Hand-over after the customer visit

The customer builds bench-top analysers that move pipettes, slides and probes over short distances. They want a miniature lead screw stage driven by a 28 mm stepper, with drive, controller and encoder built in, because there is no room for a separate box. They will take 1,000 a year.

What it has to do:
- 50 mm stroke at up to 40 mm/s, lying flat, with 2 kg on the table.
- Push 60 N in normal work and 75 N for short peaks.
- Move in steps of 0.02 mm or finer, and lose no more than 0.1 mm on reversal.
- The table may rise or fall by 0.05 mm over the stroke.
- Notice lost steps. Homing after power-up is acceptable.

What it has to fit:
- At most 165 mm long, 34 mm wide and 40 mm high, and under 400 g.
- It is screwed down from above with M3 on a flat machine plate. An exchanged stage must return to the same place without being aligned again. Tools are fixed with M3.
- The motor joint keeps the NEMA 11 face that our other stages use: four M2.5 on a 23 mm square and a 22 mm pilot, 2 mm high.
- 24 V DC, 10 W. Supply, RS-485 and a few switch signals come through one plug.
- Run and fault must be visible from the motor end.

Use: dry indoor air, IP20, 15 to 30 °C. It starts and stops through the working day, moving less than half the time, and is serviced once a year. The analyser's own covers keep fingers away, and its stop button cuts the 24 V.

On our side: we are a small motor works with a machine shop. New tooling must be small, or serve our other 28 mm motors too. Assembly is by hand at the bench.

---

**What the screw and motor must deliver**

The 2 kg load puts only 20 N on the guide, so the push decides the drive. A 6 mm trapezoidal screw with 2 mm lead has a lead angle of 6.6°. Greased, at a friction of 0.09, it is about 55% efficient. Torque is F × lead / (2π × 0.548): 0.035 N m for 60 N and 0.044 N m for 75 N. A 28 mm hybrid stepper at 1 A holds about 0.07 N m and gives about 0.06 N m at 600 rpm.

At 40 mm/s the screw turns at 1,200 rpm. A 1 mm lead would need 2,400 rpm, where 24 V has little time to build current in the windings. A 4 mm lead, about 70% efficient, would need 0.068 N m for 75 N, more than the running motor gives. The 2 mm lead stays, as two starts of 1 mm pitch. One full step of 1.8° is then 0.01 mm.

**Fitting it into 165 mm**

A motor folded beside the stage would need 30 + 28 = 58 mm of width, so it goes in line. A coupling of about 18 mm and separate thrust bearings of about 10 mm would bring the length to about 177 mm. I therefore fix the screw in the rotor and let the motor's bearings take the thrust.

A ground cone, 5.5 mm at its large end, centres the screw. An M4 tip, tightened with up to 0.6 N m and thread lock, draws it in; that is over eight times the motor's torque.

The base is 90 mm long: 33.5 mm of carriage, 50 mm of stroke and 6.5 mm to spare. Plates of 6 mm close both ends and are the hard stops.

**Guiding the table**

Two 5 mm rods held at their ends would sag FL³/48EI = 0.025 mm under 20 N at mid-span. About 0.03 mm of bush clearance then uses up the 0.05 mm allowance. A 9 mm miniature profile rail is supported along its length and has one standard block, rated 1.86 kN. Pushing 75 N at the table, 8.5 mm above the screw, loads the ends of its 18.9 mm steel body with only 34 N.

The rail lies against one shoulder of a groove in a channel base. The block stays on the rail at both stops.

**Thrust, end play and the far end**

Thrust towards the motor goes through the rear 624 bearing to a shoulder in the drive housing. Thrust away from it goes through the front 687 to a threaded brass ring in the front cap. That ring preloads both with 30 N. Such a pair separates at roughly 2.8 times its preload, about 85 N, so 75 N should open no end play. The margin is thin and has to be tested.

Without a far bearing, 10 N sideways at 90 mm would bend the 4.8 mm screw core by 0.5 mm. A second 624 is bonded on the screw's tip and floats lengthwise in the end plate, so it cannot fight the motor's bearings.

**Nut and lost motion**

A spring-loaded nut would remove backlash but add constant drag. The allowance is 0.1 mm, so a plain acetal nut with 0.075 mm of axial play leaves 0.025 mm for wear and give. Its thread carries 75 N over about 84 mm², or 0.9 MPa. The flange lies 0.6 mm inside the carriage, which therefore stops on metal.

**Motor and electronics in one 28 mm square**

The stator has 36 sheets with a 16 mm bore. The rotor is 15.9 mm across, leaving an air gap of 0.05 mm. The bore is honed and the rotor ground, and spigots on both caps centre in that bore.

Boards beside the motor would break the width limit, so they sit behind it. The drive housing is also the motor's rear cap. A magnet on the shaft's end faces the angle sensor across 1 mm. The driver chip passes heat into the housing through a pad squeezed to 0.8 mm, about 17 K per watt.

The windings end on a ring-shaped board whose plug enters the drive board directly. No loose leads remain and no cable moves. One 12-way connector serves the outside, and two light pipes show run and fault.

**How the pieces are made**

- Base: extruded 6063 channel, sawn and milled. Rail seat, tongue and dowel holes are cut in one set-up.
- Plates, carriage, front cap and housing: milled 6061. Each cap's spigot and bearing seat share a set-up.
- Rear cover: laser-cut 5052, finished on the mill.
- Screw and rotor shaft: turned 303, with fits ground. Nut, lock ring and magnet holder are turned too.
- Stator and rotor sheets: stamped and bonded, with dies shared across our 28 mm motors.
- Insulators and windows: small mouldings in PA6 and polycarbonate.
- Label: die-cut PET. The boards are FR4.

Rail, bearings, magnets, screws, connectors, chips and lamps are bought.

**Assembly and service**

The stator is wound and the rotor built with its screw. Cap, stator, rotor and housing go together, and only then is the rotor magnetised, so it enters without pull. Boards and cover follow, closed by four tie screws. They enter the front cap 2.8 mm from behind; the motor plate's screws enter the same holes 2.8 mm from the front.

The lock ring is set and the plate fitted. Carriage and nut are wound on, and the unit is lowered on to the base. The carriage's screws have 0.2 mm of room each way on the block, so a gauge with pins in the dowel holes of base and carriage holds it true while they are tightened. The plate screws have 0.2 mm of room each way. Each plate is tightened with the carriage beside it, so that the nut lines the screw up with the rail.

Mounting screws are reached by driving the carriage to each end in turn. Grease is renewed yearly.

**Check against the brief**

- Stroke 50 mm: met, with 56.5 mm between stops.
- Payload 2 kg: met with its centre over the table; 20 N on a 1.86 kN guide.
- 60 N and 75 N: torque suffices when greased up to 600 rpm, or 20 mm/s: 0.044 of about 0.06 N m. Torque at 1,200 rpm has to be worked out from the winding, and full push at 40 mm/s tested. Run dry, at a friction of 0.2, 75 N would take 0.068 N m, so greasing is not optional.
- Step 0.02 mm: met, 0.01 mm.
- Lost motion 0.1 mm: 0.075 mm in the nut when new; wear and the give of the motor plate are to be tested. At 60 N and 40 mm/s the nut sees 0.7 MPa at 0.35 m/s, hard work for acetal: 0.25 MPa m/s, against about 0.1 run dry. A year's wear must be calculated, or the nut changed to bronze.
- Table height 0.05 mm: to be tested.
- Lost steps: the encoder is there to notice them; to be tested. It reads a single turn, so the stage homes after power-up.
- Size: met, 148.7 × 30 × 36 mm, including the tie screws' heads.
- Mass: estimated at 330 g; to be weighed.
- M3 fixing: met. Exchange without aligning: not shown yet. The base has four sunk M3 holes and two 3 H7 dowel holes 80 mm apart. The table has four M3 threads and two 3 H7 dowel holes 23 mm apart. Held by screws alone, a tool could shift 0.2 mm each way in 3.4 mm holes, and would have to be set again on another stage. Along the travel, the analyser's home switch gives the place. How closely two stages agree is to be summed from the fits, then measured.
- NEMA 11 face: met, four M2.5 on a 23 mm square and a 21.97 mm pilot, 2 mm high.
- 24 V, 10 W: 4.4 W into the screw and 2 × 1² × 2.2 = 4.4 W in copper leave 1.2 W for other losses; to be tested. At 75 N and 40 mm/s it is missed: 5.5 + 4.4 W, and 0.4 W for the 3.3 V rails, make 10.3 W. The controller must slow the peaks, or the buyer allow more.
- One plug, visible lamps, IP20: met by layout. The lamps sit on the control board, 0.7 mm from the ends of their light pipes, and share it with controller and transceiver. Fuse, clamps and converters are not drawn, and the open screw relies on the analyser's covers.
- Heat: 4.4 W over about 60 cm² of motor surface would mean some 70 K in still air, so the motor relies on the machine plate and on less current at rest. At 30 °C that is 100 °C, too hot for plain neodymium; the heat path through the motor plate needs a sum before release. To be tested.

Weak spots still open: two low M2.5 screws hold the motor plate. A 75 N pull at screw height adds 75 × 15.5 / 2.2 / 2 = 264 N to each, and the plate's tilt needs testing. If tilt and nut play together pass 0.1 mm, the joint must reach higher up the plate. The motor plate stands 6.5 mm above the table, so tools that overhang towards the motor must clear it. Changing the nut means breaking the end bearing's bond. There is no brake, and a greased screw can run back if the stage is stood upright without current, so the manual must forbid that.

design.py (build123d, millimetres) builds the pieces and their assembly, and ends with product, the parts list, where each made piece names the folder of its shop programs. Its other words: bodies: what moves as one, the first standing still; joins: how the copies of a body hold; joints: a tree, each at 0 in the pose drawn; stops: copies that meet at the end of a range; couples: gears, screws, belts and cables; cables: drawn only; order: each copy with the way it comes from, and how far; show: about six seconds of the product at work; stands: false if it is held, hung or bolted down; mounted: what a wall, door or bench holds; carries: the load of its use; yearly: how many are made in a year; spec: the ratings, loads, sizes and flows of such a product; drives: what moves each axis; tools: tool points with their payload. Part 1 of 2:

FILE: design.py
"""Miniature lead screw stage with a 28 mm stepper whose drive, controller and encoder are built in.

x runs across the stage, y along the screw away from the motor, z up. y = 0 is the motor's mounting face.
"""
import math

from build123d import *


# ---- common ----
EDGE = 0.3  # chamfer on edges and lead-ins
CORNER = 0.5  # radius on the outlines of plates and carriage
INSIDE_R = 2.1  # inside corners of milled pockets
AXIS = 21  # height of the screw
WIDTH = 30  # base, plates and carriage
M14, M2, M25, M3, M4, M15 = 1.4, 2, 2.5, 3, 4, 15
PITCH = {M14: 0.3, M2: 0.4, M25: 0.45, M3: 0.5, M4: 0.7, M15: 0.5}
CLEAR = {M2: 2.2, M25: 2.7, M3: 3.4}
TAP_ROOM = 2  # pitches drilled beyond a blind thread
FLAT_HEAD = {M25: 4.6, M3: 5.5}  # ISO 14581 countersunk heads
FLAT_RIM = 0.2  # their cylindrical rim

# ---- guide: miniature profile rail, size 9, with a standard block ----
RAIL_L, RAIL_W, RAIL_H, RAIL_WAIST = 89, 9, 6.5, 7.4
RAIL_PITCH, RAIL_HOLES, RAIL_HOLE, RAIL_BORE, RAIL_SINK = 20, 4, 3.5, 6, 3.5
BLOCK_TOP, BLOCK_GAP, BLOCK_W, BLOCK_L, BLOCK_STEEL = 10, 2, 20, 28.9, 18.9
BLOCK_HOLES, BLOCK_THREAD = (15, 10), 3
BLOCK_PLAY = 0.05
SEAL_W, SEAL_TOP = 19.4, 9.7
SEAL_SCREW_X, SEAL_SCREW_Z, SEAL_SCREW_D, SEAL_SCREW_H = 5.5, 8.4, 2.4, 0.7
SEAL_SCREW_L, SEAL_THREAD = 7, 2.6

# ---- base and plates ----
PLATE_T, MOTOR_PLATE_H, END_PLATE_H = 6, 36, 29
BASE_L, BASE_H = 90, 13.5
CHANNEL_W, FLOOR = 23, 6
RAIL_SEAT, RAIL_SEAT_W = 4.5, 9.2  # the rail lies against the groove's -x shoulder
TONGUE_L, TONGUE_H = 0.7, 5.5  # the tongue's top sets the motor plate's height, and its end alone aims it
WALL_RELIEF = 0.2  # open seam between the motor plate and the walls
PLATE_LIFT = 0.2  # the plates stay clear of the mounting face
PLATE_SCREW_X, PLATE_SCREW_Z = 10.5, 3.3
PLATE_HOLE, PLATE_SCREW_L, PLATE_THREAD = 2.9, 10, 8.5  # M2.5 with 0.2 each way, to line the plates up with the rail
HEAD_BORE, HEAD_SINK, MOTOR_SCREW_L = 5, 2.8, 6  # counterbores for M2.5
GAUGE_D, GAUGE_Z = 1.5, 6  # hole on the end plate's seam
FOOT_HOLES, FOOT_BORE, FOOT_SINK = (16, 40), 6, 3.4  # bolted down from above: ISO 4762 M3 heads lie under the floor
DOWEL_D, DOWEL_SPAN = 3, 80  # H7, parallel to the rail and covered by it
TIP_FLOAT, TIP_RELIEF = 0.4, 11  # the end bearing floats in its H7 seat; the hole behind it

# ---- carriage and nut ----
CARRIAGE_L, CARRIAGE_H = 33.5, 15
CARRIAGE_GAP = 33.5
CARRIAGE_BORE, CARRIAGE_SINK, CARRIAGE_SCREW_L = 6, 3.5, 14  # the screws take 2.5 of the block's 3 of thread
TABLE_HOLES, TABLE_THREAD = (20, 21), 4.5  # depth
TABLE_DOWELS, TABLE_DOWEL_DEPTH = 23, 6  # across the travel; the upper 4 of the depth are H7
FLANGE_D, FLANGE_H, FLANGE_R, FLANGE_T = 22.5, 12, 2, 3  # thickness
FLANGE_PLAY, FLANGE_SUNK = 0.25, 0.6
NUT_BORE, NUT_D, NUT_L = 10, 9.9, 12
NUT_SCREWS, NUT_SCREW_L, NUT_THREAD = 16, 8, 5.6  # lengths
STOP_RELIEF_W, STOP_RELIEF_DEPTH = 14, 1  # the far face clears the floating end bearing and stops on the plate

# ---- lead screw: Tr 6 x 2 (P1), right-handed ----
SCREW_D, SCREW_PITCH, FLANK = 6, 1, 30
STARTS = 2
LEAD = STARTS * SCREW_PITCH
SCREW_ROOT, SCREW_ROOT_W = 4.8, 0.3
NUT_MINOR, NUT_MAJOR, NUT_ROOT_W = 5.1, 6.2, 0.4  # 0.08 of backlash, and 0.1 of float each way across
NUT_MOUTH = 6.4  # lead-in at both ends of the nut's thread
THREAD_FROM, NECK_D, NECK_L, NECK_FLATS = 6, 4.6, 3, 4  # relief inside the motor plate, with flats for a spanner
CONE_D, CONE_SMALL, CONE_L = 5.5, 4.1, 7  # ground; centres and aims the screw in the rotor shaft
CONE_SHORT = 0.4  # the screw's cone ends before the socket's floor, so that the flanks seat
STUD_L, STUD_RELIEF_D, STUD_RELIEF_L = 6.5, 3, 1.5  # M4 tip, drawn up to 0.6 N m with thread lock
TIP_D, CENTRE_HOLE = 3.98, 1.6  # the end bearing slides on by hand and is bonded, so no press force reaches the motor's bearings

# ---- bearings: bore, outside, width, inner ring's outside, outer ring's inside ----
B624 = (4, 13, 5, 6.9, 11)
B687 = (7, 14, 5, 9.2, 12.4)
SEAT_GRIP = 0.005  # the rotor's journals are ground to k5; shoulders, not this grip, take the thrust
# The lock ring sets the two motor bearings against each other with 30 N, so the screw has no end play:
# the ring takes thrust away from the motor, and the housing's shoulder takes thrust towards it
LOCK_L, LOCK_THREAD, LOCK_NOSE, LOCK_BORE = 3.5, 2.3, 13.9, 8  # M15 x 0.5
LOCK_RECESS, LOCK_RECESS_H = 12.2, 0.5  # it bears on the outer ring only
LOCK_PINS, LOCK_PIN_D = 10.6, 1.2  # holes for a pin spanner
CAP_THREAD = 3.5  # the ring runs in full thread until it meets the bearing, also on a long stator stack

# ---- motor outside: NEMA 11 face ----
FRAME, FRAME_R, STACK_R, TIES = 28, 2.5, 3, 23
PILOT_D, PILOT_H, PILOT_PLAY = 22, 2, 0.03
CAP_L, STACK_L, HOUSING_L, COVER_T = 6.5, 18, 20, 2
SEAM, COVER_EDGE = 0.2, 0.15  # chamfers at the motor's seams and round the cover's face
TIE_L = 43  # a length sold for motors
WINDOW_X, WINDOW_ZS, WINDOW_D = 11.2, (7, 2.5), 3.5
WINDOW_HEAD, WINDOW_SEAT, PIPE_HOLE, PIPE_D, PIPE_L = 0.7, 3.7, 2.5, 2.35, 2.9  # light pipe
NOTCH_W, NOTCH_TOP, NOTCH_R = 17.4, -10.4, 0.6
LABEL_W, LABEL_L, LABEL_R, LABEL_T, LABEL_Y = 15.5, 31, 1.5, 0.1, -24.5

# ---- motor inside ----
SHEET = 0.5
BORE, AIR_GAP = 16, 0.05  # the bore is honed and the rotor ground
POLES, POLE_TEETH, ROTOR_TEETH = 8, 5, 50
TOOTH_W, TOOTH_H, TOOTH_FLOOR = 0.4, 0.5, 0.5  # the teeth taper to their tips; TOOTH_FLOOR: width at the bottom of a gap
YOKE, POLE_W, SHOE_BACK = 12.2, 2.6, 9  # YOKE and SHOE_BACK: from the axis
LINER_T, LINER_L, LINER_PLAY, LINER_DRAFT = 0.65, 8.8, 0.1, 0.6
RIM_OUT, RIM_H, CHEEK_IN, CHEEK_W, CHEEK_H = 12.6, 3, 8.7, 5.4, 2.5  # the insulator's walls round the coil ends
COIL_T = 1.7  # 30 turns of 0.25 wire fill 58% of it; drawn solid
COIL_ROOM, CAP_ROOM, HOUSING_ROOM = 12.9, 3.8, 4.5
SPIGOT_D, SPIGOT_H, HUB_D = 15.99, 1.3, 16.4  # each spigot centres on two sheets of the stack
CORE_SHEETS, CORE_SEAT, CORE_PLAY = 13, 8, 0.04  # the cores slide on and are bonded
CORE_FLAT = 3.5  # from the axis; it keys the cores
MAGNET_D, MAGNET_BORE, MAGNET_T = 14.5, 8.1, 1.5
COLLAR_D, REAR_SHOULDER_D, SHAFT_NOSE = 9, 6.2, 2.5
SOCKET_THREAD = 8
HOLDER_D, HOLDER_FLOOR, STEM_HOLE, STEM_D, STEM_L = 5.6, 1.2, 2, 1.96, 3
SENSE_D, SENSE_T, SENSE_SEAT, SENSE_SUNK = 4, 2, 4.05, 1.6
WEB_BACK, WEB_HOLE, PLUG_SLOT = 6.8, 11, (10, 3.2)

# ---- drive ----
WALL, POST_R = 1, 2.2
BOARD_T, BOARD_PLAY, BOARD_SEAT, BOARD_GAP = 1, 0.15, 10.1, 5
BOSSES, BOSS_R, BOSS_THREAD = ((9.8, -1.5), (-9.8, 1.5)), 2.1, 3.2
STANDOFF_AF, STANDOFF_STUD, STANDOFF_THREAD, BOARD_SCREW_L = 4, 3, 3.5, 4
DRIVER_AT, DRIVER_W, SENSOR_W, CHIP_H = (0, -8), 4, 3, 0.9
PAD_W, PAD_T, PAD_SQUEEZE, PEDESTAL_W = 4, 1, 0.2, 4.4
STACKER_AT, STACKER_PITCH, STACKER_ROWS, STACKER_W, STACKER_PIN = (-6.4, -5.2), 1.27, 6, 3.2, 0.4
HEADER_H, HEADER_PIN_L = 1.5, 2.6
CONTROLLER_AT, CONTROLLER_W, TRANSCEIVER_AT, TRANSCEIVER_W = (0, 4), 5, (0, -5), 3  # on the control board's rear face
LAMP = (1.6, 0.8, 0.6)  # one under each light pipe
PLUG_WAYS, PLUG_PITCH, PLUG_Z, PLUG_W = 4, 2, 9.9, 2.2  # turned-pin strips from the terminal ring to the drive board
PLUG_H, PLUG_PIN, PLUG_PIN_L, SOCKET_H, SOCKET_DEPTH, SOCKET_MOUTH = 2, 0.5, 3.5, 4.3, 3.6, 1.3
PORT_WAYS, PORT_PITCH, PORT_W, PORT_T, PORT_H = 12, 1.25, 16.75, 3.2, 4.2  # Molex PicoBlade
PORT_ROW, PORT_OFFSET, PORT_WALL, PORT_PIN, PORT_HOLE, PORT_TAIL = -11.85, 0.45, 0.45, 0.4, 0.5, 2
RING_OUT, RING_BORE, RING_T = 11.35, 16.8, 0.8  # bare towards the coils: all copper and solder lie on its rear face
RING_WIRE_R, RING_WIRE_HOLE, RING_PAD_R = 11.4, 0.5, 10.25
RING_WIRE_ANGLES = (22.5, 292.5, 202.5, 157.5)
WIRE_D = 0.25
WIRE_POLES = (0, 270, 225, 135)  # the coil that ends at each of the ring's holes
PHASES = ((10.2, (0, 90, 180)), (11, (225, 315, 45)))  # radius of a phase's crossovers, and the poles that they leave

# ---- places that follow ----
BASE_END = PLATE_T + BASE_L
BASE_MIDDLE = PLATE_T + BASE_L / 2
TABLE_SEAT = RAIL_SEAT + BLOCK_TOP
CARRIAGE_FACE = PLATE_T + CARRIAGE_GAP
CARRIAGE_Y = CARRIAGE_FACE + CARRIAGE_L / 2
NUT_Y = CARRIAGE_FACE + FLANGE_SUNK
POCKET_DEPTH = FLANGE_SUNK + FLANGE_T
TRAVEL = (-CARRIAGE_GAP, BASE_L - CARRIAGE_L - CARRIAGE_GAP)
TIP_END = BASE_END + B624[2]
STACK_END = CAP_L + STACK_L  # this and the next: behind the motor's face
HOUSING_END = STACK_END + HOUSING_L
CONE_TIP = CONE_SMALL + (CONE_D - CONE_SMALL) * CONE_SHORT / CONE_L
FRONT_BEARING = LOCK_L - PILOT_H
CAP_CORE = CAP_THREAD + 1.5 * PITCH[M15]  # depth of the bore that the tap runs in
FRONT_JOURNAL, SMALL_JOURNAL = B687[0] + SEAT_GRIP, B624[0] + SEAT_GRIP
SHAFT_END = STACK_END + B624[2]
CORE_L = CORE_SHEETS * SHEET
CORE_START = CAP_L + (STACK_L - 2 * CORE_L - MAGNET_T) / 2
CORE_SEAT_END = STACK_END - SPIGOT_H
DRIVE_BOARD = STACK_END + BOARD_SEAT
CONTROL_BOARD = DRIVE_BOARD + BOARD_T + BOARD_GAP
PEDESTAL_TOP = BOARD_SEAT - CHIP_H - PAD_T + PAD_SQUEEZE
PORT_SEAT = CONTROL_BOARD + BOARD_T - STACK_END
STATOR_SHEETS = round(STACK_L / SHEET)
TOOTH_ANGLE = 360 / ROTOR_TEETH
ROTOR_D = BORE - 2 * AIR_GAP
NUT_PHASE = (SCREW_PITCH / 2 - NUT_Y) % SCREW_PITCH  # the nut's grooves lie on the screw's crests


def grid(across, along):
    return [(i * across / 2, j * along / 2) for i, j in ((1, 1), (-1, 1), (-1, -1), (1, -1))]


def polar(radius, angle):
    return radius * math.cos(math.radians(angle)), radius * math.sin(math.radians(angle))


TIE_POINTS = grid(TIES, TIES)
RAIL_POINTS = [(0, (k - (RAIL_HOLES - 1) / 2) * RAIL_PITCH) for k in range(RAIL_HOLES)]
PLATE_POINTS = [(side * PLATE_SCREW_X, PLATE_SCREW_Z) for side in (-1, 1)]
DOWEL_POINTS = [(0, side * DOWEL_SPAN / 2) for side in (-1, 1)]
TABLE_DOWEL_POINTS = [(side * TABLE_DOWELS / 2, 0) for side in (-1, 1)]
LOCK_POINTS = [(side * LOCK_PINS / 2, 0) for side in (-1, 1)]
SEAL_POINTS = [(side * SEAL_SCREW_X, SEAL_SCREW_Z) for side in (-1, 1)]
NUT_POINTS = [(side * NUT_SCREWS / 2, 0) for side in (-1, 1)]
WINDOW_POINTS = [(WINDOW_X, z) for z in WINDOW_ZS]
PORT_POINTS = [((k - (PORT_WAYS - 1) / 2) * PORT_PITCH, PORT_ROW) for k in range(PORT_WAYS)]
PLUG_POINTS = [(((PLUG_WAYS - 1) / 2 - k) * PLUG_PITCH, PLUG_Z) for k in range(PLUG_WAYS)]
RING_WIRE_POINTS = [polar(RING_WIRE_R, a) for a in RING_WIRE_ANGLES]
RING_PAD_POINTS = [polar(RING_PAD_R, a) for a in RING_WIRE_ANGLES]
UPWARD = (Align.CENTER, Align.CENTER, Align.MIN)
DOWNWARD = (Align.CENTER, Align.CENTER, Align.MAX)


# ---------------------------------------------------------------- outlines and features
def motor_outline(radius=FRAME_R):
    with BuildSketch() as outline:
        RectangleRounded(FRAME, FRAME, radius)
    return outline.sketch


def plate_outline(height, top_radius):
    with BuildSketch() as outline:
        with Locations((0, height)):
            Rectangle(WIDTH, height - PLATE_LIFT, align=(Align.CENTER, Align.MAX))
        fillet(outline.vertices().group_by(Axis.Y)[-1], top_radius)
        fillet(outline.vertices().group_by(Axis.Y)[0], CORNER)
    return outline.sketch


def carriage_outline():
    with BuildSketch() as outline:
        RectangleRounded(WIDTH, CARRIAGE_L, CORNER)
    return outline.sketch


def flange_outline(play=0, below=FLANGE_H / 2):
    """A disc with two flats and rounded corners; with play, its pocket."""
    with BuildSketch() as outline:
        Circle(FLANGE_D / 2 + play)
        with Locations((0, -below)):
            Rectangle(2 * FLANGE_D, below + FLANGE_H / 2 + play, align=(Align.CENTER, Align.MIN), mode=Mode.INTERSECT)
        fillet([v for v in outline.vertices() if abs(v.Y) > FLANGE_H / 4], FLANGE_R + play)
    return outline.sketch


def flange_pocket():
    return flange_outline(FLANGE_PLAY, FLANGE_D / 2 - 1)  # it opens through the carriage's underside


def stop_relief():
    """Round the screw's axis, and open through the carriage's underside."""
    with BuildSketch() as relief:
        with Locations((0, -STOP_RELIEF_W / 4)):
            SlotCenterToCenter(STOP_RELIEF_W / 2, STOP_RELIEF_W, rotation=90)
    return relief.sketch


def octagon(apothem, radius=0):
    with BuildSketch() as outline:
        RegularPolygon(apothem, POLES, major_radius=False, rotation=180 / POLES)
        if radius:
            fillet(outline.vertices(), radius)
    return outline.sketch


def board_room(play=0, bosses=False, pedestal=False):
    """The drive's room between the four tie posts; with play, a board's outline."""
    inside = FRAME / 2 - WALL - play
    with BuildSketch() as room:
        Rectangle(2 * inside, 2 * inside)
        with Locations(*TIE_POINTS):
            Circle(POST_R + play, mode=Mode.SUBTRACT)
        for x, y in BOSSES if bosses else ():
            with Locations((math.copysign(FRAME / 2, x), y)):
                SlotCenterToCenter(FRAME - 2 * abs(x), 2 * BOSS_R, mode=Mode.SUBTRACT)
        if pedestal:
            with Locations((DRIVER_AT[0], -FRAME / 2)):
                RectangleRounded(PEDESTAL_W, FRAME + 2 * DRIVER_AT[1] + PEDESTAL_W, CORNER, mode=Mode.SUBTRACT)
        fillet([v for v in room.vertices() if abs(max(abs(v.X), abs(v.Y)) - inside) < 1e-4], INSIDE_R - play)
    return room.sketch


def port_notch():
    with BuildSketch() as notch:
        with Locations((0, NOTCH_TOP)):
            RectangleRounded(NOTCH_W, FRAME / 4, NOTCH_R, align=(Align.CENTER, Align.MAX))
    return notch.sketch


def cover_outline():
    with BuildSketch() as outline:
        add(motor_outline())
        add(port_notch(), mode=Mode.SUBTRACT)
    return outline.sketch


def plug_slot():
    with BuildSketch() as slot:
        with Locations((0, PLUG_Z)):
            SlotOverall(*PLUG_SLOT)
    return slot.sketch


def rim(part, z, diameter):
    """The round edges of that diameter at height z."""
    return [e for e in part.edges().filter_by(GeomType.CIRCLE) if abs(e.arc_center.Z - z) < 1e-4 and abs(2 * e.radius - diameter) < 1e-4]


def outer_edges(part, z):
    face = max((f for f in part.faces().filter_by(Plane.XY) if abs(f.center().Z - z) < 1e-4), key=lambda f: f.area)
    return face.outer_wire().edges()


def half_section(points):
    """The section (radius, z) of a turned piece."""
    with BuildSketch(Plane.XZ) as section:
        with BuildLine():
            Polyline(*points, close=True)
        make_face()
    return section.sketch


def countersink(d):
    return dict(radius=CLEAR[d] / 2, counter_sink_radius=FLAT_HEAD[d] / 2, counter_sink_angle=90)


def drilled(d, depth):
    """How deep the tap drill goes for a thread of that depth."""
    return depth + TAP_ROOM * PITCH[d]


def tapped_hole(d, depth):
    Hole(d / 2, depth)
    Hole((d - PITCH[d]) / 2, drilled(d, depth))


def thread_groove(root_r, root_w, open_r):
    """One turn of the trapezoidal groove, from z = 0 at +x."""
    open_w = root_w + 2 * abs(open_r - root_r) * math.tan(math.radians(FLANK / 2))
    section = half_section([(root_r, -root_w / 2), (open_r, -open_w / 2), (open_r, open_w / 2), (root_r, root_w / 2)])
    with BuildPart() as groove:
        with BuildLine() as path:
            Helix(LEAD, LEAD, SCREW_D / 2)
        sweep(section, path.line, is_frenet=True)
    return groove.part


# ---------------------------------------------------------------- base, plates and carriage
def channel_points(stock=0):
    """The base's section, as (x, z); stock: left on the extrusion's underside for facing."""
    half = [(WIDTH / 2 - EDGE - stock, -stock), (WIDTH / 2, EDGE), (WIDTH / 2, BASE_H - EDGE), (WIDTH / 2 - EDGE, BASE_H),
            (CHANNEL_W / 2 + EDGE, BASE_H), (CHANNEL_W / 2, BASE_H - EDGE), (CHANNEL_W / 2, FLOOR + EDGE), (CHANNEL_W / 2 - EDGE, FLOOR)]
    return half + [(-x, z) for x, z in reversed(half)]


def make_base():
    near, far = -BASE_L / 2 - TONGUE_L, BASE_L / 2
    with BuildPart() as base:
        with BuildSketch(Plane.XZ.offset(-far)):
            with BuildLine():
                Polyline(*channel_points(), close=True)
            make_face()
        extrude(amount=far - near)
        with Locations((0, near, TONGUE_H)):
            Box(WIDTH, 2 * (TONGUE_L + WALL_RELIEF), BASE_H, align=UPWARD, mode=Mode.SUBTRACT)
        with Locations(((RAIL_SEAT_W - RAIL_W) / 2, 0, RAIL_SEAT)):
            Box(RAIL_SEAT_W, 2 * BASE_L, BASE_H, align=UPWARD, mode=Mode.SUBTRACT)
        with Locations(*RAIL_POINTS):
            Hole(M3 / 2)
        with Locations((0, 0, FLOOR)), Locations(*grid(*FOOT_HOLES)):
            CounterBoreHole(CLEAR[M3] / 2, FOOT_BORE / 2, FOOT_SINK)
        with Locations(*[Location(p, (180, 0, 0)) for p in DOWEL_POINTS]):
            CounterSinkHole(DOWEL_D / 2, DOWEL_D / 2 + EDGE, counter_sink_angle=90)
        for end in (near, far):
            with Locations(Plane.XZ.offset(-end)), Locations(*PLATE_POINTS):
                tapped_hole(M25, PLATE_THREAD)
        with Locations((0, far, GAUGE_Z)):
            Cylinder(GAUGE_D / 2, WIDTH, rotation=(0, 90, 0), mode=Mode.SUBTRACT)
    return base.part


def make_motor_plate():
    """z = 0 is the face towards the base; the motor lies on the other."""
    with BuildPart() as plate:
        extrude(plate_outline(MOTOR_PLATE_H, FRAME_R), PLATE_T)
        with Locations((0, AXIS)):
            Hole(PILOT_D / 2)
        chamfer(plate.edges().filter_by(Plane.XY), EDGE)
        Box(WIDTH, 2 * TONGUE_H, TONGUE_L, align=UPWARD, mode=Mode.SUBTRACT)
        with Locations(Location((0, AXIS, 0), (180, 0, 0))), Locations(*TIE_POINTS):
            CounterBoreHole(CLEAR[M25] / 2, HEAD_BORE / 2, HEAD_SINK)
        with Locations((0, 0, PLATE_T)), Locations(*PLATE_POINTS):
            CounterBoreHole(PLATE_HOLE / 2, HEAD_BORE / 2, HEAD_SINK)
    return plate.part


def make_end_plate():
    """z = 0 is the outer face; the base lies on the other."""
    with BuildPart() as plate:
        extrude(plate_outline(END_PLATE_H, CORNER), PLATE_T)
        with Locations((0, AXIS, PLATE_T)):
            CounterBoreHole(TIP_RELIEF / 2, B624[1] / 2, B624[2] + TIP_FLOAT)
        chamfer(outer_edges(plate, 0) + outer_edges(plate, PLATE_T) + rim(plate, PLATE_T, B624[1]), EDGE)
        with Locations(*[Location(p, (180, 0, 0)) for p in PLATE_POINTS]):
            CounterBoreHole(PLATE_HOLE / 2, HEAD_BORE / 2, HEAD_SINK)
        with Locations((0, GAUGE_Z, PLATE_T)):
            Cylinder(GAUGE_D / 2, WIDTH, rotation=(0, 90, 0), mode=Mode.SUBTRACT)
    return plate.part


def make_carriage():
    nut_face = Plane.XZ.offset(CARRIAGE_L / 2).shift_origin((0, -CARRIAGE_L / 2, AXIS - TABLE_SEAT))
    with BuildPart() as carriage:
        extrude(carriage_outline(), CARRIAGE_H)
        chamfer(carriage.edges().filter_by(Plane.XY), EDGE)
        with Locations((0, 0, CARRIAGE_H)):
            with Locations(*grid(*BLOCK_HOLES)):  # size 9 guide block
                CounterBoreHole(CLEAR[M3] / 2, CARRIAGE_BORE / 2, CARRIAGE_SINK)
            with Locations(*grid(*TABLE_HOLES)):
                tapped_hole(M3, TABLE_THREAD)
            with Locations(*TABLE_DOWEL_POINTS):
                CounterSinkHole(DOWEL_D / 2, DOWEL_D / 2 + EDGE, TABLE_DOWEL_DEPTH, counter_sink_angle=90)
        extrude(nut_face * flange_pocket(), -POCKET_DEPTH, mode=Mode.SUBTRACT)
        with Locations(nut_face.offset(-POCKET_DEPTH)):
            CounterSinkHole(NUT_BORE / 2, NUT_BORE / 2 + EDGE, counter_sink_angle=90)
            with Locations(*NUT_POINTS):
                tapped_hole(M3, NUT_THREAD)
        extrude(nut_face.offset(-CARRIAGE_L) * stop_relief(), STOP_RELIEF_DEPTH, mode=Mode.SUBTRACT)
    return carriage.part


# ---------------------------------------------------------------- screw and nut
def make_lead_screw():
    """z = 0 is the motor's face."""
    cone_end = SHAFT_NOSE - CONE_L
    stud_end, relief = cone_end - STUD_L, cone_end - STUD_RELIEF_L
    run_out, journal, lead_in = (SCREW_D - NECK_D) / 2, TIP_D / 2, (M4 - STUD_RELIEF_D) / 2
    with BuildPart() as screw:
        revolve(half_section([
            (0, stud_end), (STUD_RELIEF_D / 2, stud_end), (M4 / 2, stud_end + lead_in), (M4 / 2, relief), (STUD_RELIEF_D / 2, relief),
            (STUD_RELIEF_D / 2, cone_end + CONE_SHORT), (CONE_TIP / 2, cone_end + CONE_SHORT), (CONE_D / 2, SHAFT_NOSE), (CONE_D / 2, THREAD_FROM - NECK_L),
            (NECK_D / 2, THREAD_FROM - NECK_L), (NECK_D / 2, THREAD_FROM), (SCREW_D / 2, THREAD_FROM), (SCREW_D / 2, BASE_END - run_out),
            (NECK_D / 2, BASE_END), (journal, BASE_END), (journal, TIP_END - EDGE), (journal - EDGE, TIP_END),
            (CENTRE_HOLE / 2, TIP_END), (0, TIP_END - CENTRE_HOLE / 2 / math.tan(math.radians(30)))]), Axis.Z)
        with Locations((0, 0, THREAD_FROM)), PolarLocations(NECK_FLATS / 2, 2):
            Box(SCREW_D, 2 * SCREW_D, NECK_L, align=(Align.MIN, Align.CENTER, Align.MAX), mode=Mode.SUBTRACT)
        turn = thread_groove(SCREW_ROOT / 2, SCREW_ROOT_W, SCREW_D / 2 + 0.1)
        with Locations(*[(0, 0, z) for z in range(THREAD_FROM - LEAD, math.ceil(BASE_END), SCREW_PITCH)]):
            add(turn, mode=Mode.SUBTRACT, clean=False)
    return screw.part


def make_nut():
    """z = 0 is the flange's free face."""
    with BuildPart() as nut:
        extrude(flange_outline(), FLANGE_T)
        Cylinder(NUT_D / 2, NUT_L, align=UPWARD)
        chamfer(rim(nut, NUT_L, NUT_D), EDGE)
        with Locations(*[Location(p, (180, 0, 0)) for p in NUT_POINTS]):
            CounterSinkHole(**countersink(M3))
        with Locations(Location((0, 0, 0), (180, 0, 0)), Location((0, 0, NUT_L))):
            CounterSinkHole(NUT_MINOR / 2, NUT_MOUTH / 2, counter_sink_angle=90)
        turn = thread_groove(NUT_MAJOR / 2, NUT_ROOT_W, NUT_MINOR / 2 - 0.1)
        with Locations(*[(0, 0, NUT_PHASE + z) for z in range(-LEAD - SCREW_PITCH, NUT_L + SCREW_PITCH, SCREW_PITCH)]):
            add(turn, mode=Mode.SUBTRACT, clean=False)
    return nut.part


# ---------------------------------------------------------------- motor; z points to the rear
def make_front_cap():
    with BuildPart() as cap:
        extrude(motor_outline(), CAP_L)
        chamfer(cap.edges().filter_by(Plane.XY), SEAM)
        extrude(Pos(Z=CAP_L) * octagon(COIL_ROOM, INSIDE_R), -CAP_ROOM, mode=Mode.SUBTRACT)
        Cylinder(HUB_D / 2, CAP_L, align=UPWARD)
        Cylinder(SPIGOT_D / 2, CAP_L + SPIGOT_H, align=UPWARD)
        Cylinder((PILOT_D - PILOT_PLAY) / 2, PILOT_H, align=DOWNWARD)  # NEMA 11 pilot
        Hole(B687[1] / 2)
        with Locations((0, 0, -PILOT_H)):
            Hole(M15 / 2, CAP_THREAD)
            Hole((M15 - PITCH[M15]) / 2, CAP_CORE)
        chamfer(rim(cap, -PILOT_H, PILOT_D - PILOT_PLAY) + rim(cap, -PILOT_H, M15) + rim(cap, CAP_L + SPIGOT_H, SPIGOT_D) + rim(cap, CAP_L + SPIGOT_H, B687[1]), EDGE)
        with Locations(*TIE_POINTS):
            Hole(M25 / 2)
    return cap.part


def make_lock_ring():
    """z = 0 is its outer face."""
    with BuildPart() as ring:
        Cylinder(M15 / 2, LOCK_THREAD, align=UPWARD)
        Cylinder(LOCK_NOSE / 2, LOCK_L, align=UPWARD)
        chamfer(rim(ring, LOCK_THREAD, M15), EDGE)
        with Locations((0, 0, LOCK_L)):
            CounterBoreHole(LOCK_BORE / 2, LOCK_RECESS / 2, LOCK_RECESS_H)
        with Locations(*LOCK_POINTS):
            Hole(LOCK_PIN_D / 2)
    return ring.part


def tooth_gap(diameter):
    """The gap between two teeth whose tips lie on that diameter: its mouth is at x = 0, its floor towards +x."""
    mouth = math.pi * diameter / ROTOR_TEETH - TOOTH_W
    with BuildSketch() as gap:
        Trapezoid(2 * mouth - TOOTH_FLOOR, 2 * TOOTH_H, math.degrees(math.atan2(2 * TOOTH_H, mouth - TOOTH_FLOOR)), rotation=-90)
    return gap.sketch


def stator_window(stock=0):
    """The bore with its teeth, and the eight winding slots; stock: left on the teeth for honing."""
    half_shoe = (POLE_TEETH - 1) / 2 * TOOTH_ANGLE + math.degrees(TOOTH_W / BORE)
    gap = tooth_gap(BORE)
    with BuildSketch() as pole:
        with BuildLine():
            Polyline((0, 0), polar(SHOE_BACK / math.cos(math.radians(half_shoe)), -half_shoe), (SHOE_BACK, -POLE_W / 2), (YOKE, -POLE_W / 2), (YOKE, 0), close=True)
        make_face()
        mirror(about=Plane.XZ)
        with PolarLocations(BORE / 2, POLE_TEETH - 1, -(POLE_TEETH - 2) / 2 * TOOTH_ANGLE, (POLE_TEETH - 2) * TOOTH_ANGLE, endpoint=True):
            add(gap, mode=Mode.SUBTRACT)
        Circle(BORE / 2 - stock, mode=Mode.SUBTRACT)
    with BuildSketch() as window:
        add(octagon(YOKE))
        with PolarLocations(0, POLES):
            add(pole.sketch, mode=Mode.SUBTRACT)
    return window.sketch


def make_stator_lamination():
    with BuildPart() as lamination:
        extrude(motor_outline(STACK_R), SHEET)
        extrude(stator_window(), SHEET, dir=(0, 0, 1), mode=Mode.SUBTRACT)
        with Locations(*TIE_POINTS):
            Hole(CLEAR[M25] / 2)
    return lamination.part


def slot_outline(inset):
    """The winding slot between the poles at 0 and 45 degrees, made smaller by inset all round, also towards the bore."""
    yoke, side, shoe = YOKE - inset, POLE_W / 2 + inset, SHOE_BACK + inset
    middle = math.tan(math.pi / POLES)
    with BuildSketch() as slot:
        with BuildLine():
            Polyline((shoe, side), (yoke, side), (yoke, yoke * middle), (shoe, shoe * middle), close=True)
        make_face()
        mirror(about=Plane.XZ.rotated((0, 0, 180 / POLES)))
    return slot.sketch


def slot_prism(inset, top=0):
    """A slot's section from z = top down to the liner's end, with draft below z = 0."""
    taper = LINER_L * math.tan(math.radians(LINER_DRAFT))
    with BuildPart() as prism:
        loft([slot_outline(inset), Pos(Z=-LINER_L) * slot_outline(inset + taper)], ruled=True)
        if top:
            extrude(slot_outline(inset), top, dir=(0, 0, 1))
    return prism.part


def slot_mouth():
    """The gap between two pole shoes, through which the winding needle passes."""
    with BuildSketch() as mouth:
        with BuildLine():
            Polyline((CHEEK_IN, CHEEK_W / 2), (SHOE_BACK + 2 * LINER_T, CHEEK_W / 2), polar(SHOE_BACK + 3 * LINER_T, 180 / POLES), polar(CHEEK_IN, 180 / POLES), close=True)
        make_face()
        mirror(about=Plane.XZ.rotated((0, 0, 180 / POLES)))
    return mouth.sketch


def make_insulator():
    """z = 0 lies on the stack; the liners reach down into the slots."""
    inset = LINER_PLAY + LINER_T
    with BuildPart() as insulator:
        extrude(octagon(RIM_OUT), RIM_H)
        extrude(Pos(Z=CHEEK_H) * octagon(YOKE - inset), RIM_H, mode=Mode.SUBTRACT)
        extrude(Pos(Z=LINER_T) * (octagon(YOKE - inset) - octagon(SHOE_BACK + inset)), RIM_H, mode=Mode.SUBTRACT)
        extrude(octagon(CHEEK_IN), RIM_H, mode=Mode.SUBTRACT)
        liner, room = slot_prism(LINER_PLAY), slot_prism(inset, LINER_T)
        with PolarLocations(0, POLES):
            add(liner)
            add(room, mode=Mode.SUBTRACT)
        for k in range(POLES):
            extrude(Rot(Z=k * 360 / POLES) * slot_mouth(), LINER_L, both=True, mode=Mode.SUBTRACT)
    return insulator.part


COIL_IN = SHOE_BACK + LINER_PLAY + LINER_T + 0.1  # the liners' draft takes 0.1
COIL_OUT = YOKE - (COIL_IN - SHOE_BACK)
COIL_CORE = POLE_W + 2 * (COIL_IN - SHOE_BACK)


def make_coil():
    """Round the pole at +x; z = 0 is the stack's middle."""
    length = STACK_L + 2 * LINER_T
    with BuildPart() as coil:
        with BuildSketch(Plane.YZ.offset(COIL_IN)):
            RectangleRounded(COIL_CORE + 2 * COIL_T, length + 2 * COIL_T, COIL_T)
            Rectangle(COIL_CORE, length, mode=Mode.SUBTRACT)
        extrude(amount=COIL_OUT - COIL_IN)
    return coil.part


def rotor_outline(stock=0):
    """The teeth lie a quarter of their pitch off the flat, so that a core turned over lies half a pitch off the other."""
    gap = tooth_gap(ROTOR_D)
    with BuildSketch() as outline:
        Circle(ROTOR_D / 2 + stock)
        with PolarLocations(ROTOR_D / 2, ROTOR_TEETH, TOOTH_ANGLE / 4):
            add(gap, rotation=180, mode=Mode.SUBTRACT)
    return outline.sketch


def rotor_bore():
    with BuildSketch() as bore:
        Circle((CORE_SEAT + CORE_PLAY) / 2)
        with Locations((CORE_FLAT + CORE_PLAY / 2, 0)):
            Rectangle(CORE_SEAT, CORE_SEAT, align=(Align.MIN, Align.CENTER), mode=Mode.SUBTRACT)
    return bore.sketch


def make_rotor_lamination():
    with BuildPart() as lamination:
        extrude(rotor_outline(), SHEET)
        extrude(rotor_bore(), SHEET, mode=Mode.SUBTRACT)
    return lamination.part


def shaft_points():
    """The rotor shaft's outside, as (radius, z)."""
    front, rear = FRONT_JOURNAL / 2, SMALL_JOURNAL / 2
    return [(front - EDGE, -SHAFT_NOSE), (front, EDGE - SHAFT_NOSE), (front, FRONT_BEARING + B687[2]), (COLLAR_D / 2, FRONT_BEARING + B687[2]),
            (COLLAR_D / 2, CORE_START), (CORE_SEAT / 2, CORE_START), (CORE_SEAT / 2, CORE_SEAT_END), (CORE_SEAT / 2 - EDGE, CORE_SEAT_END + EDGE),
            (REAR_SHOULDER_D / 2, CORE_SEAT_END + EDGE), (REAR_SHOULDER_D / 2, STACK_END), (rear, STACK_END), (rear, SHAFT_END - EDGE), (rear - EDGE, SHAFT_END)]


def make_rotor_shaft():
    cone_end = CONE_L - SHAFT_NOSE
    with BuildPart() as shaft:
        revolve(half_section([(0, cone_end), (CONE_SMALL / 2, cone_end), (CONE_D / 2, -SHAFT_NOSE), *shaft_points(), (0, SHAFT_END)]), Axis.Z)
        with Locations((CORE_FLAT, 0, CORE_START)):
            Box(CORE_SEAT, CORE_SEAT, STACK_L, align=(Align.MIN, Align.CENTER, Align.MIN), mode=Mode.SUBTRACT)
        with Locations(Location((0, 0, cone_end), (180, 0, 0))):
            tapped_hole(M4, SOCKET_THREAD)
        with Locations((0, 0, SHAFT_END)):
            Hole(STEM_HOLE / 2, STEM_L + CORNER)
    return shaft.part


def make_magnet_holder():
    with BuildPart() as holder:
        Cylinder(HOLDER_D / 2, HOLDER_FLOOR + SENSE_SUNK, align=UPWARD)
        Cylinder(STEM_D / 2, STEM_L, align=DOWNWARD)
        chamfer(rim(holder, -STEM_L, STEM_D), EDGE)
        with Locations((0, 0, HOLDER_FLOOR + SENSE_SUNK)):
            Hole(SENSE_SEAT / 2, SENSE_SUNK)
    return holder.part


def make_drive_housing():
    """Rear cap of the motor and case of the drive in one; z = 0 lies on the stack."""
    with BuildPart() as housing:
        extrude(motor_outline(), HOUSING_L)
        chamfer(housing.edges().filter_by(Plane.XY), SEAM)
        extrude(octagon(COIL_ROOM, INSIDE_R), HOUSING_ROOM, mode=Mode.SUBTRACT)
        Cylinder(HUB_D / 2, HOUSING_ROOM, align=UPWARD)
        with Locations((0, 0, -SPIGOT_H)):
            Cylinder(SPIGOT_D / 2, SPIGOT_H, align=UPWARD)
            Cylinder(B624[1] / 2, SPIGOT_H + B624[2], align=UPWARD, mode=Mode.SUBTRACT)
        chamfer(rim(housing, -SPIGOT_H, SPIGOT_D) + rim(housing, -SPIGOT_H, B624[1]), EDGE)
        for floor, room in ((BOARD_SEAT, board_room()), (PEDESTAL_TOP, board_room(bosses=True)), (WEB_BACK, board_room(bosses=True, pedestal=True))):
            extrude(Pos(Z=floor) * room, HOUSING_L, mode=Mode.SUBTRACT)
        extrude(plug_slot(), WEB_BACK, mode=Mode.SUBTRACT)
        extrude(Pos(Z=PORT_SEAT - EDGE) * port_notch(), HOUSING_L, mode=Mode.SUBTRACT)
        Hole(WEB_HOLE / 2)
        with Locations(*TIE_POINTS):
            Hole(CLEAR[M25] / 2)
        with Locations((0, 0, BOARD_SEAT)), Locations(*BOSSES):
            tapped_hole(M2, BOSS_THREAD)
    return housing.part


def make_rear_cover():
    with BuildPart() as cover:
        extrude(cover_outline(), COVER_T)
        chamfer(outer_edges(cover, COVER_T), COVER_EDGE)
        with Locations((0, 0, COVER_T)):
            with Locations(*TIE_POINTS):
                CounterSinkHole(**countersink(M25))
            with Locations(*WINDOW_POINTS):
                CounterBoreHole(PIPE_HOLE / 2, WINDOW_SEAT / 2, WINDOW_HEAD)
    return cover.part


def make_window():
    with BuildPart() as window:
        Cylinder(WINDOW_D / 2, WINDOW_HEAD, align=UPWARD)
        Cylinder(PIPE_D / 2, PIPE_L, align=DOWNWARD)
        chamfer(rim(window, -PIPE_L, PIPE_D), EDGE)
    return window.part


def make_label():
    with BuildPart() as label:
        with BuildSketch():
            RectangleRounded(LABEL_W, LABEL_L, LABEL_R)
        extrude(amount=LABEL_T)
    return label.part


# ---------------------------------------------------------------- circuit boards; z points to the rear
def make_drive_board():
    with BuildPart() as board:
        extrude(board_room(BOARD_PLAY), BOARD_T)
        with Locations(*BOSSES):
            Hole(CLEAR[M2] / 2)
    return board.part


def make_control_board():
    with BuildPart() as board:
        extrude(board_room(BOARD_PLAY), BOARD_T)
        with Locations(*BOSSES):
            Hole(CLEAR[M2] / 2)
        with Locations(*PORT_POINTS):
            Hole(PORT_HOLE / 2)
    return board.part


def make_terminal_ring():
    with BuildPart() as ring:
        extrude(octagon(RING_OUT), RING_T)
        Hole(RING_BORE / 2)
        with Locations(*RING_WIRE_POINTS):
            Hole(RING_WIRE_HOLE / 2)
    return ring.part


# ---------------------------------------------------------------- bought parts
def make_chip(width):
    with BuildPart() as chip:
        Box(width, width, CHIP_H, align=DOWNWARD)
    return chip.part


def make_lamp():
    with BuildPart() as lamp:
        Box(*LAMP, align=UPWARD)
    return lamp.part


def make_thermal_pad():
    with BuildPart() as pad:
        with BuildSketch():
            RectangleRounded(PAD_W, PAD_W, CORNER)
        extrude(amount=PAD_T)
    return pad.part


def make_connector():
    """z = 0 lies on the board, y = 0 is the row of pins."""
    with BuildPart() as connector:
        with Locations((0, -PORT_OFFSET, 0)):
            Box(PORT_W, PORT_T, PORT_H, align=UPWARD)
        with Locations((0, -PORT_OFFSET, 1)):
            Box(PORT_W - 2 * PORT_WALL, PORT_T - 2 * PORT_WALL, PORT_H, align=UPWARD, mode=Mode.SUBTRACT)
        with Locations(*[(x, 0, -PORT_TAIL) for x, _ in PORT_POINTS]):
            Cylinder(PORT_PIN / 2, PORT_TAIL + PORT_H - CORNER, align=UPWARD)
    return connector.part


def make_board_header():
    with BuildPart() as header:
        Box(STACKER_W, STACKER_ROWS * STACKER_PITCH, HEADER_H, align=UPWARD)
        with GridLocations(STACKER_PITCH, STACKER_PITCH, 2, STACKER_ROWS):
            Box(STACKER_PIN, STACKER_PIN, HEADER_H + HEADER_PIN_L, align=UPWARD)
    return header.part


def make_board_socket():
    with BuildPart() as socket:
        Box(STACKER_W, STACKER_ROWS * STACKER_PITCH, BOARD_GAP - HEADER_H, align=DOWNWARD)
        with Locations((0, 0, -CORNER)), GridLocations(STACKER_PITCH, STACKER_PITCH, 2, STACKER_ROWS):
            Box(STACKER_PIN, STACKER_PIN, BOARD_GAP, align=DOWNWARD, mode=Mode.SUBTRACT)
    return socket.part


def make_motor_plug():
    """z = 0 lies on the terminal ring."""
    with BuildPart() as plug:
        Box(PLUG_WAYS * PLUG_PITCH, PLUG_W, PLUG_H, align=UPWARD)
        with GridLocations(PLUG_PITCH, 0, PLUG_WAYS, 1):
            Cylinder(PLUG_PIN / 2, PLUG_H + PLUG_PIN_L, align=UPWARD)
        chamfer(rim(plug, PLUG_H + PLUG_PIN_L, PLUG_PIN), PLUG_PIN / 4)
    return plug.part


def make_motor_socket():
    """z = 0 lies on the drive board."""
    with BuildPart() as socket:
        Box(PLUG_WAYS * PLUG_PITCH, PLUG_W, SOCKET_H, align=DOWNWARD)
        with Locations(Location((0, 0, -SOCKET_H), (180, 0, 0))), GridLocations(PLUG_PITCH, 0, PLUG_WAYS, 1):
            CounterSinkHole(PLUG_PIN / 2, SOCKET_MOUTH / 2, SOCKET_DEPTH, counter_sink_angle=90)
    return socket.part


def make_standoff():
    with BuildPart() as standoff:
        with BuildSketch():
            RegularPolygon(STANDOFF_AF / 2, 6, major_radius=False, rotation=30)
        extrude(amount=BOARD_GAP)
        with Locations((0, 0, BOARD_GAP)):
            Hole(M2 / 2, STANDOFF_THREAD)
        Cylinder(M2 / 2, STANDOFF_STUD, align=DOWNWARD)
        chamfer(rim(standoff, -STANDOFF_STUD, M2), PITCH[M2] / 2)
    return standoff.part


def make_ring(bore, outside, width):
    with BuildPart() as ring:
        Cylinder(outside / 2, width, align=UPWARD)
        if bore:
            Hole(bore / 2)
        chamfer(ring.edges().filter_by(GeomType.CIRCLE), 0.15)
    return ring.part


def make_inner_ring(bearing):
    bore, _, width, shoulder, _ = bearing
    return make_ring(bore, shoulder, width)


def make_outer_ring(bearing):
    _, outside, width, shoulder, inside = bearing
    with BuildPart() as ring:
        Cylinder(outside / 2, width, align=UPWARD)
        chamfer(ring.edges().filter_by(GeomType.CIRCLE), 0.2)
        with Locations((0, 0, 0), (0, 0, width)):
            Hole(inside / 2, EDGE)  # the shields lie a little below the faces
        Hole(shoulder / 2 + 0.05)
    return ring.part


def rail_section(play=0):
    w, n, h = RAIL_W / 2 + play, RAIL_WAIST / 2 + play, RAIL_H
    with BuildSketch(Plane.XZ) as section:
        with BuildLine():
            Polyline((0, 0), (w, 0), (w, h * 0.45), (n, h * 0.58), (n, h * 0.68), (w, h * 0.8), (w, h - EDGE + play), (w - EDGE, h + play), (0, h + play), close=True)
        make_face()
        mirror(about=Plane.YZ)
    return section.sketch


def make_rail():
    with BuildPart() as rail:
        extrude(rail_section(), RAIL_L / 2, both=True)
        with Locations((0, 0, RAIL_H)), Locations(*RAIL_POINTS):
            CounterBoreHole(RAIL_HOLE / 2, RAIL_BORE / 2, RAIL_SINK)
    return rail.part


def make_guide_block():
    with BuildPart() as block:
        with Locations((0, 0, BLOCK_GAP)):
            Box(BLOCK_W, BLOCK_STEEL, BLOCK_TOP - BLOCK_GAP, align=UPWARD)
        chamfer(block.edges().filter_by(Axis.Y).group_by(Axis.Z)[-1], SEAM)
        extrude(rail_section(BLOCK_PLAY), BLOCK_L, both=True, mode=Mode.SUBTRACT)
        with Locations((0, 0, BLOCK_TOP)), Locations(*grid(*BLOCK_HOLES)):
            Hole(M3 / 2, BLOCK_THREAD)
        with Locations(Plane.XZ.offset(BLOCK_STEEL / 2), Plane.XZ.offset(-BLOCK_STEEL / 2)), Locations(*SEAL_POINTS):
            Hole(M14 / 2, SEAL_THREAD)
    return block.part


def make_block_end_cap():
    """Ball return cap with its seal; y = 0 lies on the block."""
    length = (BLOCK_L - BLOCK_STEEL) / 2
    with BuildPart() as cap:
        with Locations((0, 0, BLOCK_GAP)):
            Box(SEAL_W, length, SEAL_TOP - BLOCK_GAP, align=(Align.CENTER, Align.MAX, Align.MIN))
        extrude(rail_section(BLOCK_PLAY), BLOCK_L, both=True, mode=Mode.SUBTRACT)
        with Locations(Plane.XZ), Locations(*SEAL_POINTS):
            Hole(M14 / 2 + BLOCK_PLAY)
    return cap.part


def make_seal_screw():
    with BuildPart() as screw:
        Cone(SEAL_SCREW_D / 2, SEAL_SCREW_D / 2 - SEAM, SEAL_SCREW_H, align=UPWARD)
        Cylinder(M14 / 2, SEAL_SCREW_L, align=DOWNWARD)
        with Locations((0, 0, SEAM)), PolarLocations(0, 2, 0, 180):
            Box(M14, EDGE, SEAL_SCREW_H, align=UPWARD, mode=Mode.SUBTRACT)
    return screw.part


def make_cap_screw(d, length):
    """ISO 4762."""
    head, key = {M2: (3.8, 1.5), M25: (4.5, 2), M3: (5.5, 2.5)}[d]
    with BuildPart() as screw:
        Cylinder(head / 2, d, align=UPWARD)
        Cylinder(d / 2, length, align=DOWNWARD)
        chamfer(rim(screw, d, head) + rim(screw, -length, d), d / 10)
        with BuildSketch(Plane.XY.offset(d)):
            RegularPolygon(key / 2, 6, major_radius=False)
        extrude(amount=-0.55 * d, mode=Mode.SUBTRACT)
    return screw.part


def make_flat_screw(d, length):
    """ISO 14581, with a six-lobed socket; z = 0 is where the cone of the head ends in its rim."""
    head, tip = FLAT_HEAD[d] / 2, FLAT_RIM - length
    with BuildPart() as screw:
        revolve(half_section([(0, FLAT_RIM), (head, FLAT_RIM), (head, 0), (d / 2, d / 2 - head), (d / 2, tip + EDGE), (d / 2 - EDGE, tip), (0, tip)]), Axis.Z)
        with BuildSketch(Plane.XY.offset(FLAT_RIM)):
            Circle(0.33 * d)
            with PolarLocations(0, 3, 30, 180):
                SlotOverall(0.94 * d, 0.2 * d)
        extrude(amount=-0.36 * d, mode=Mode.SUBTRACT)
    return screw.part

# ---------------------------------------------------------------- assembly
def rear(depth, x=0, z=0, turn=0):
    """On the screw's axis, so far behind the motor's face; the piece's z points to the rear, its y up."""
    return Location((x, -depth, AXIS + z), (90, 0, turn))


def fore(y, x=0, z=0):
    """On the screw's axis; the piece's z points away from the motor."""
    return Location((x, y, AXIS + z), (-90, 0, 0))


def spot(depth, x=0, z=0):
    return [x, -depth, AXIS + z]


# The second core is turned over
CORE_PLACES = ([rear(CORE_START + k * SHEET) for k in range(CORE_SHEETS)]
               + [fore(-CORE_START - CORE_L - MAGNET_T - (k + 1) * SHEET) for k in range(CORE_SHEETS)])

if __name__ == "__main__":
    stator_sheet, rotor_sheet, insulator, coil = make_stator_lamination(), make_rotor_lamination(), make_insulator(), make_coil()
    inner_624, outer_624, end_cap = make_inner_ring(B624), make_outer_ring(B624), make_block_end_cap()
    rail_screw, carriage_screw = make_cap_screw(M3, 6), make_cap_screw(M3, CARRIAGE_SCREW_L)
    motor_screw, board_screw = make_cap_screw(M25, MOTOR_SCREW_L), make_cap_screw(M2, BOARD_SCREW_L)
    plate_screw, nut_screw, tie_screw = make_cap_screw(M25, PLATE_SCREW_L), make_flat_screw(M3, NUT_SCREW_L), make_flat_screw(M25, TIE_L)
    seal_screw, standoff, window, lamp = make_seal_screw(), make_standoff(), make_window(), make_lamp()
    assembly = Compound(children=[
        Location((0, BASE_MIDDLE, 0)) * make_base(),  # Base-1
        rear(-PLATE_T, z=-AXIS) * make_motor_plate(),  # Motor plate-1
        rear(-BASE_END - PLATE_T, z=-AXIS) * make_end_plate(),  # End plate-1
        *[rear(-HEAD_SINK, x, z - AXIS) * plate_screw for x, z in PLATE_POINTS],  # Plate screw
        *[fore(BASE_END + PLATE_T - HEAD_SINK, x, z - AXIS) * plate_screw for x, z in PLATE_POINTS],  # Plate screw
        Location((0, BASE_MIDDLE, RAIL_SEAT)) * make_rail(),  # Rail-1
        *[Location((x, BASE_MIDDLE + y, RAIL_SEAT + RAIL_H - RAIL_SINK)) * rail_screw for x, y in RAIL_POINTS],  # Rail screw
        Location((0, CARRIAGE_Y, RAIL_SEAT)) * make_guide_block(),  # Guide block-1
        *[Location((0, CARRIAGE_Y + side * BLOCK_STEEL / 2, RAIL_SEAT), (0, 0, 90 + side * 90)) * end_cap for side in (-1, 1)],  # Block end cap
        *[face(side * CARRIAGE_Y + BLOCK_L / 2, x, RAIL_SEAT + z - AXIS) * seal_screw for face, side in ((rear, -1), (fore, 1)) for x, z in SEAL_POINTS],  # Seal screw
        Location((0, CARRIAGE_Y, TABLE_SEAT)) * make_carriage(),  # Carriage-1
        *[Location((x, CARRIAGE_Y + y, TABLE_SEAT + CARRIAGE_H - CARRIAGE_SINK)) * carriage_screw for x, y in grid(*BLOCK_HOLES)],  # Carriage screw
        fore(NUT_Y) * make_nut(),  # Nut-1
        *[rear(-NUT_Y, x) * nut_screw for x, _ in NUT_POINTS],  # Nut screw
        fore(0) * make_lead_screw(),  # Lead screw-1
        fore(BASE_END) * inner_624,  # End bearing inner ring-1
        fore(BASE_END) * outer_624,  # End bearing outer ring-1
        *[fore(PLATE_T - HEAD_SINK, x, z) * motor_screw for x, z in TIE_POINTS],  # Motor screw
        rear(0) * make_front_cap(),  # Front cap-1
        rear(FRONT_BEARING) * make_inner_ring(B687),  # Front bearing inner ring-1
        rear(FRONT_BEARING) * make_outer_ring(B687),  # Front bearing outer ring-1
        rear(-PILOT_H) * make_lock_ring(),  # Lock ring-1
        rear(0) * make_rotor_shaft(),  # Rotor shaft-1
        *[place * rotor_sheet for place in CORE_PLACES],  # Rotor lamination
        rear(CORE_START + CORE_L) * make_ring(MAGNET_BORE, MAGNET_D, MAGNET_T),  # Rotor magnet-1
        rear(STACK_END) * inner_624,  # Rear bearing inner ring-1
        rear(STACK_END) * outer_624,  # Rear bearing outer ring-1
        rear(SHAFT_END) * make_magnet_holder(),  # Magnet holder-1
        rear(SHAFT_END + HOLDER_FLOOR) * make_ring(0, SENSE_D, SENSE_T),  # Encoder magnet-1
        *[rear(CAP_L + k * SHEET) * stator_sheet for k in range(STATOR_SHEETS)],  # Stator lamination
        fore(-CAP_L) * insulator,  # Insulator-1
        rear(STACK_END) * insulator,  # Insulator-2
        *[rear(CAP_L + STACK_L / 2, turn=k * 360 / POLES) * coil for k in range(POLES)],  # Coil
        rear(STACK_END + CHEEK_H) * make_terminal_ring(),  # Terminal ring-1
        rear(STACK_END + CHEEK_H + RING_T, 0, PLUG_Z) * make_motor_plug(),  # Motor plug-1
        rear(STACK_END) * make_drive_housing(),  # Drive housing-1
        rear(STACK_END + PEDESTAL_TOP, *DRIVER_AT) * make_thermal_pad(),  # Thermal pad-1
        rear(DRIVE_BOARD) * make_drive_board(),  # Drive board-1
        rear(DRIVE_BOARD, *DRIVER_AT) * make_chip(DRIVER_W),  # Stepper driver-1
        rear(DRIVE_BOARD) * make_chip(SENSOR_W),  # Angle sensor-1
        rear(DRIVE_BOARD, 0, PLUG_Z) * make_motor_socket(),  # Motor socket-1
        rear(DRIVE_BOARD + BOARD_T, *STACKER_AT) * make_board_header(),  # Board header-1
        *[rear(DRIVE_BOARD + BOARD_T, *at) * standoff for at in BOSSES],  # Standoff
        rear(CONTROL_BOARD) * make_control_board(),  # Control board-1
        rear(CONTROL_BOARD, *STACKER_AT) * make_board_socket(),  # Board socket-1
        rear(CONTROL_BOARD + BOARD_T + CHIP_H, *CONTROLLER_AT) * make_chip(CONTROLLER_W),  # Controller-1
        rear(CONTROL_BOARD + BOARD_T + CHIP_H, *TRANSCEIVER_AT) * make_chip(TRANSCEIVER_W),  # Transceiver-1
        *[rear(CONTROL_BOARD + BOARD_T, *at) * lamp for at in WINDOW_POINTS],  # Lamp
        rear(CONTROL_BOARD + BOARD_T, 0, PORT_ROW) * make_connector(),  # Connector-1
        *[rear(CONTROL_BOARD + BOARD_T, *at) * board_screw for at in BOSSES],  # Board screw
        rear(HOUSING_END) * make_rear_cover(),  # Rear cover-1
        *[rear(HOUSING_END + COVER_T - WINDOW_HEAD, *at) * window for at in WINDOW_POINTS],  # Window
        *[rear(HOUSING_END + COVER_T, *at) * tie_screw for at in TIE_POINTS],  # Tie screw
        Location((0, LABEL_Y, AXIS + FRAME / 2)) * make_label(),  # Label-1
    ])


# ---------------------------------------------------------------- product
UP, FORE, BACK = [0, 0, 1], [0, 1, 0], [0, -1, 0]
GUIDE = "profile rail and carriage miniature 9, standard, 89 long, 1.86 kN"
BEARING_687 = "shielded ball bearing 687-2Z, 7 x 14 x 5"
BLACK, SILVER = "black anodised", "matt aluminium"


def copies(name, count, first=1):
    return [f"{name}-{k}" for k in range(first, count + 1)]


def made(folder, material, finish, **more):
    return {"folder": folder, "material": material, "finish": finish, **more}


def bought(name, material, finish, grams, **more):
    return {"bought": name, "material": material, "finish": finish, "grams": grams, **more}


def thread(male, d, start, end):
    return {"male": male, "d": d, "pitch": PITCH[d], "from": start, "to": end}


def flat_screw(d, length, finish, grams, kind="countersunk six-lobe screw ISO 14581"):
    shank = thread(True, d, [0, 0, (d - FLAT_HEAD[d]) / 2], [0, 0, FLAT_RIM - length])
    return bought(f"{kind} M{d}x{length}", "stainless steel" if "stainless" in finish else "steel", finish, grams, threads=[shank])


def put(names, way=None, travel=20, **more):
    return {"put": [names] if isinstance(names, str) else names, **({"from": way, "travel": travel} if way else {}), **more}


def stack(sheets):
    return [put(sheets[0]), *[put(sheet, BACK, 5) for sheet in sheets[1:]]]


def rings(bearing):
    return [f"{bearing} bearing inner ring-1", f"{bearing} bearing outer ring-1"]


def wire(*points):
    return {"d": WIRE_D, "finish": "copper", "through": [["frame", *point] for point in points]}


def coil_end(pole, angle):
    """From the flank of a phase's first or last coil up through the terminal ring, and over on to its pad."""
    along, across = polar(RING_WIRE_R, angle - pole)
    flank = math.copysign(COIL_CORE / 2 + COIL_T + WIRE_D / 2, across)
    start = polar(math.hypot(along, flank), pole + math.degrees(math.atan2(flank, along)))
    face, inwards = STACK_END + CHEEK_H + RING_T, [-math.cos(math.radians(angle)), 0, -math.sin(math.radians(angle))]
    return wire([spot(STACK_END + LINER_T, *start), BACK], [spot(face - RING_T / 2, *polar(RING_WIRE_R, angle)), BACK], [spot(face + WIRE_D / 2, *polar(RING_PAD_R, angle)), inwards])


def crossover(radius, pole):
    """From one coil to the next of its phase, over the front end of the coil between them."""
    on_coil, clear = CAP_L - LINER_T - COIL_T - WIRE_D / 2, CAP_L - RIM_H
    way = [(on_coil, pole), (clear, pole + 180 / POLES), (clear, pole + 540 / POLES), (on_coil, pole + 720 / POLES)]
    return wire(*[[spot(depth, *polar(radius, angle)), [-math.sin(math.radians(angle)), 0, math.cos(math.radians(angle))]] for depth, angle in way])


STATOR, CORES = copies("Stator lamination", STATOR_SHEETS), copies("Rotor lamination", 2 * CORE_SHEETS)
FRONT_CORE, REAR_CORE = CORES[:CORE_SHEETS], CORES[CORE_SHEETS:]
BLOCK = ["Guide block-1", *copies("Block end cap", 2), *copies("Seal screw", 4)]

product = {
    "name": "Lead screw stage with a 28 mm integrated stepper",
    "yearly": 1000,
    "pieces": {
        "Base": made("base", "aluminium 6063-T6", BLACK),
        "Motor plate": made("motor_plate", "aluminium 6061-T6", BLACK),
        "End plate": made("end_plate", "aluminium 6061-T6", BLACK),
        "Carriage": made("carriage", "aluminium 6061-T6", BLACK),
        "Nut": made("nut", "acetal (POM)", "white plastic"),
        "Lead screw": made("lead_screw", "stainless steel 303", "stainless steel",
                           threads=[thread(True, M4, [0, 0, SHAFT_NOSE - CONE_L - STUD_RELIEF_L], [0, 0, SHAFT_NOSE - CONE_L - STUD_L])]),
        "Front cap": made("front_cap", "aluminium 6061-T6", BLACK, threads=[thread(False, M15, [0, 0, -PILOT_H], [0, 0, CAP_THREAD - PILOT_H])]),
        "Lock ring": made("lock_ring", "brass C360", "brass", threads=[thread(True, M15, [0, 0, 0], [0, 0, LOCK_THREAD])]),
        "Stator lamination": made("stator_lamination", "electrical steel M400-50A", "black paint"),
        "Insulator": made("insulator", "PA6", "white plastic"),
        "Terminal ring": made("terminal_ring", "FR4", "green plastic"),
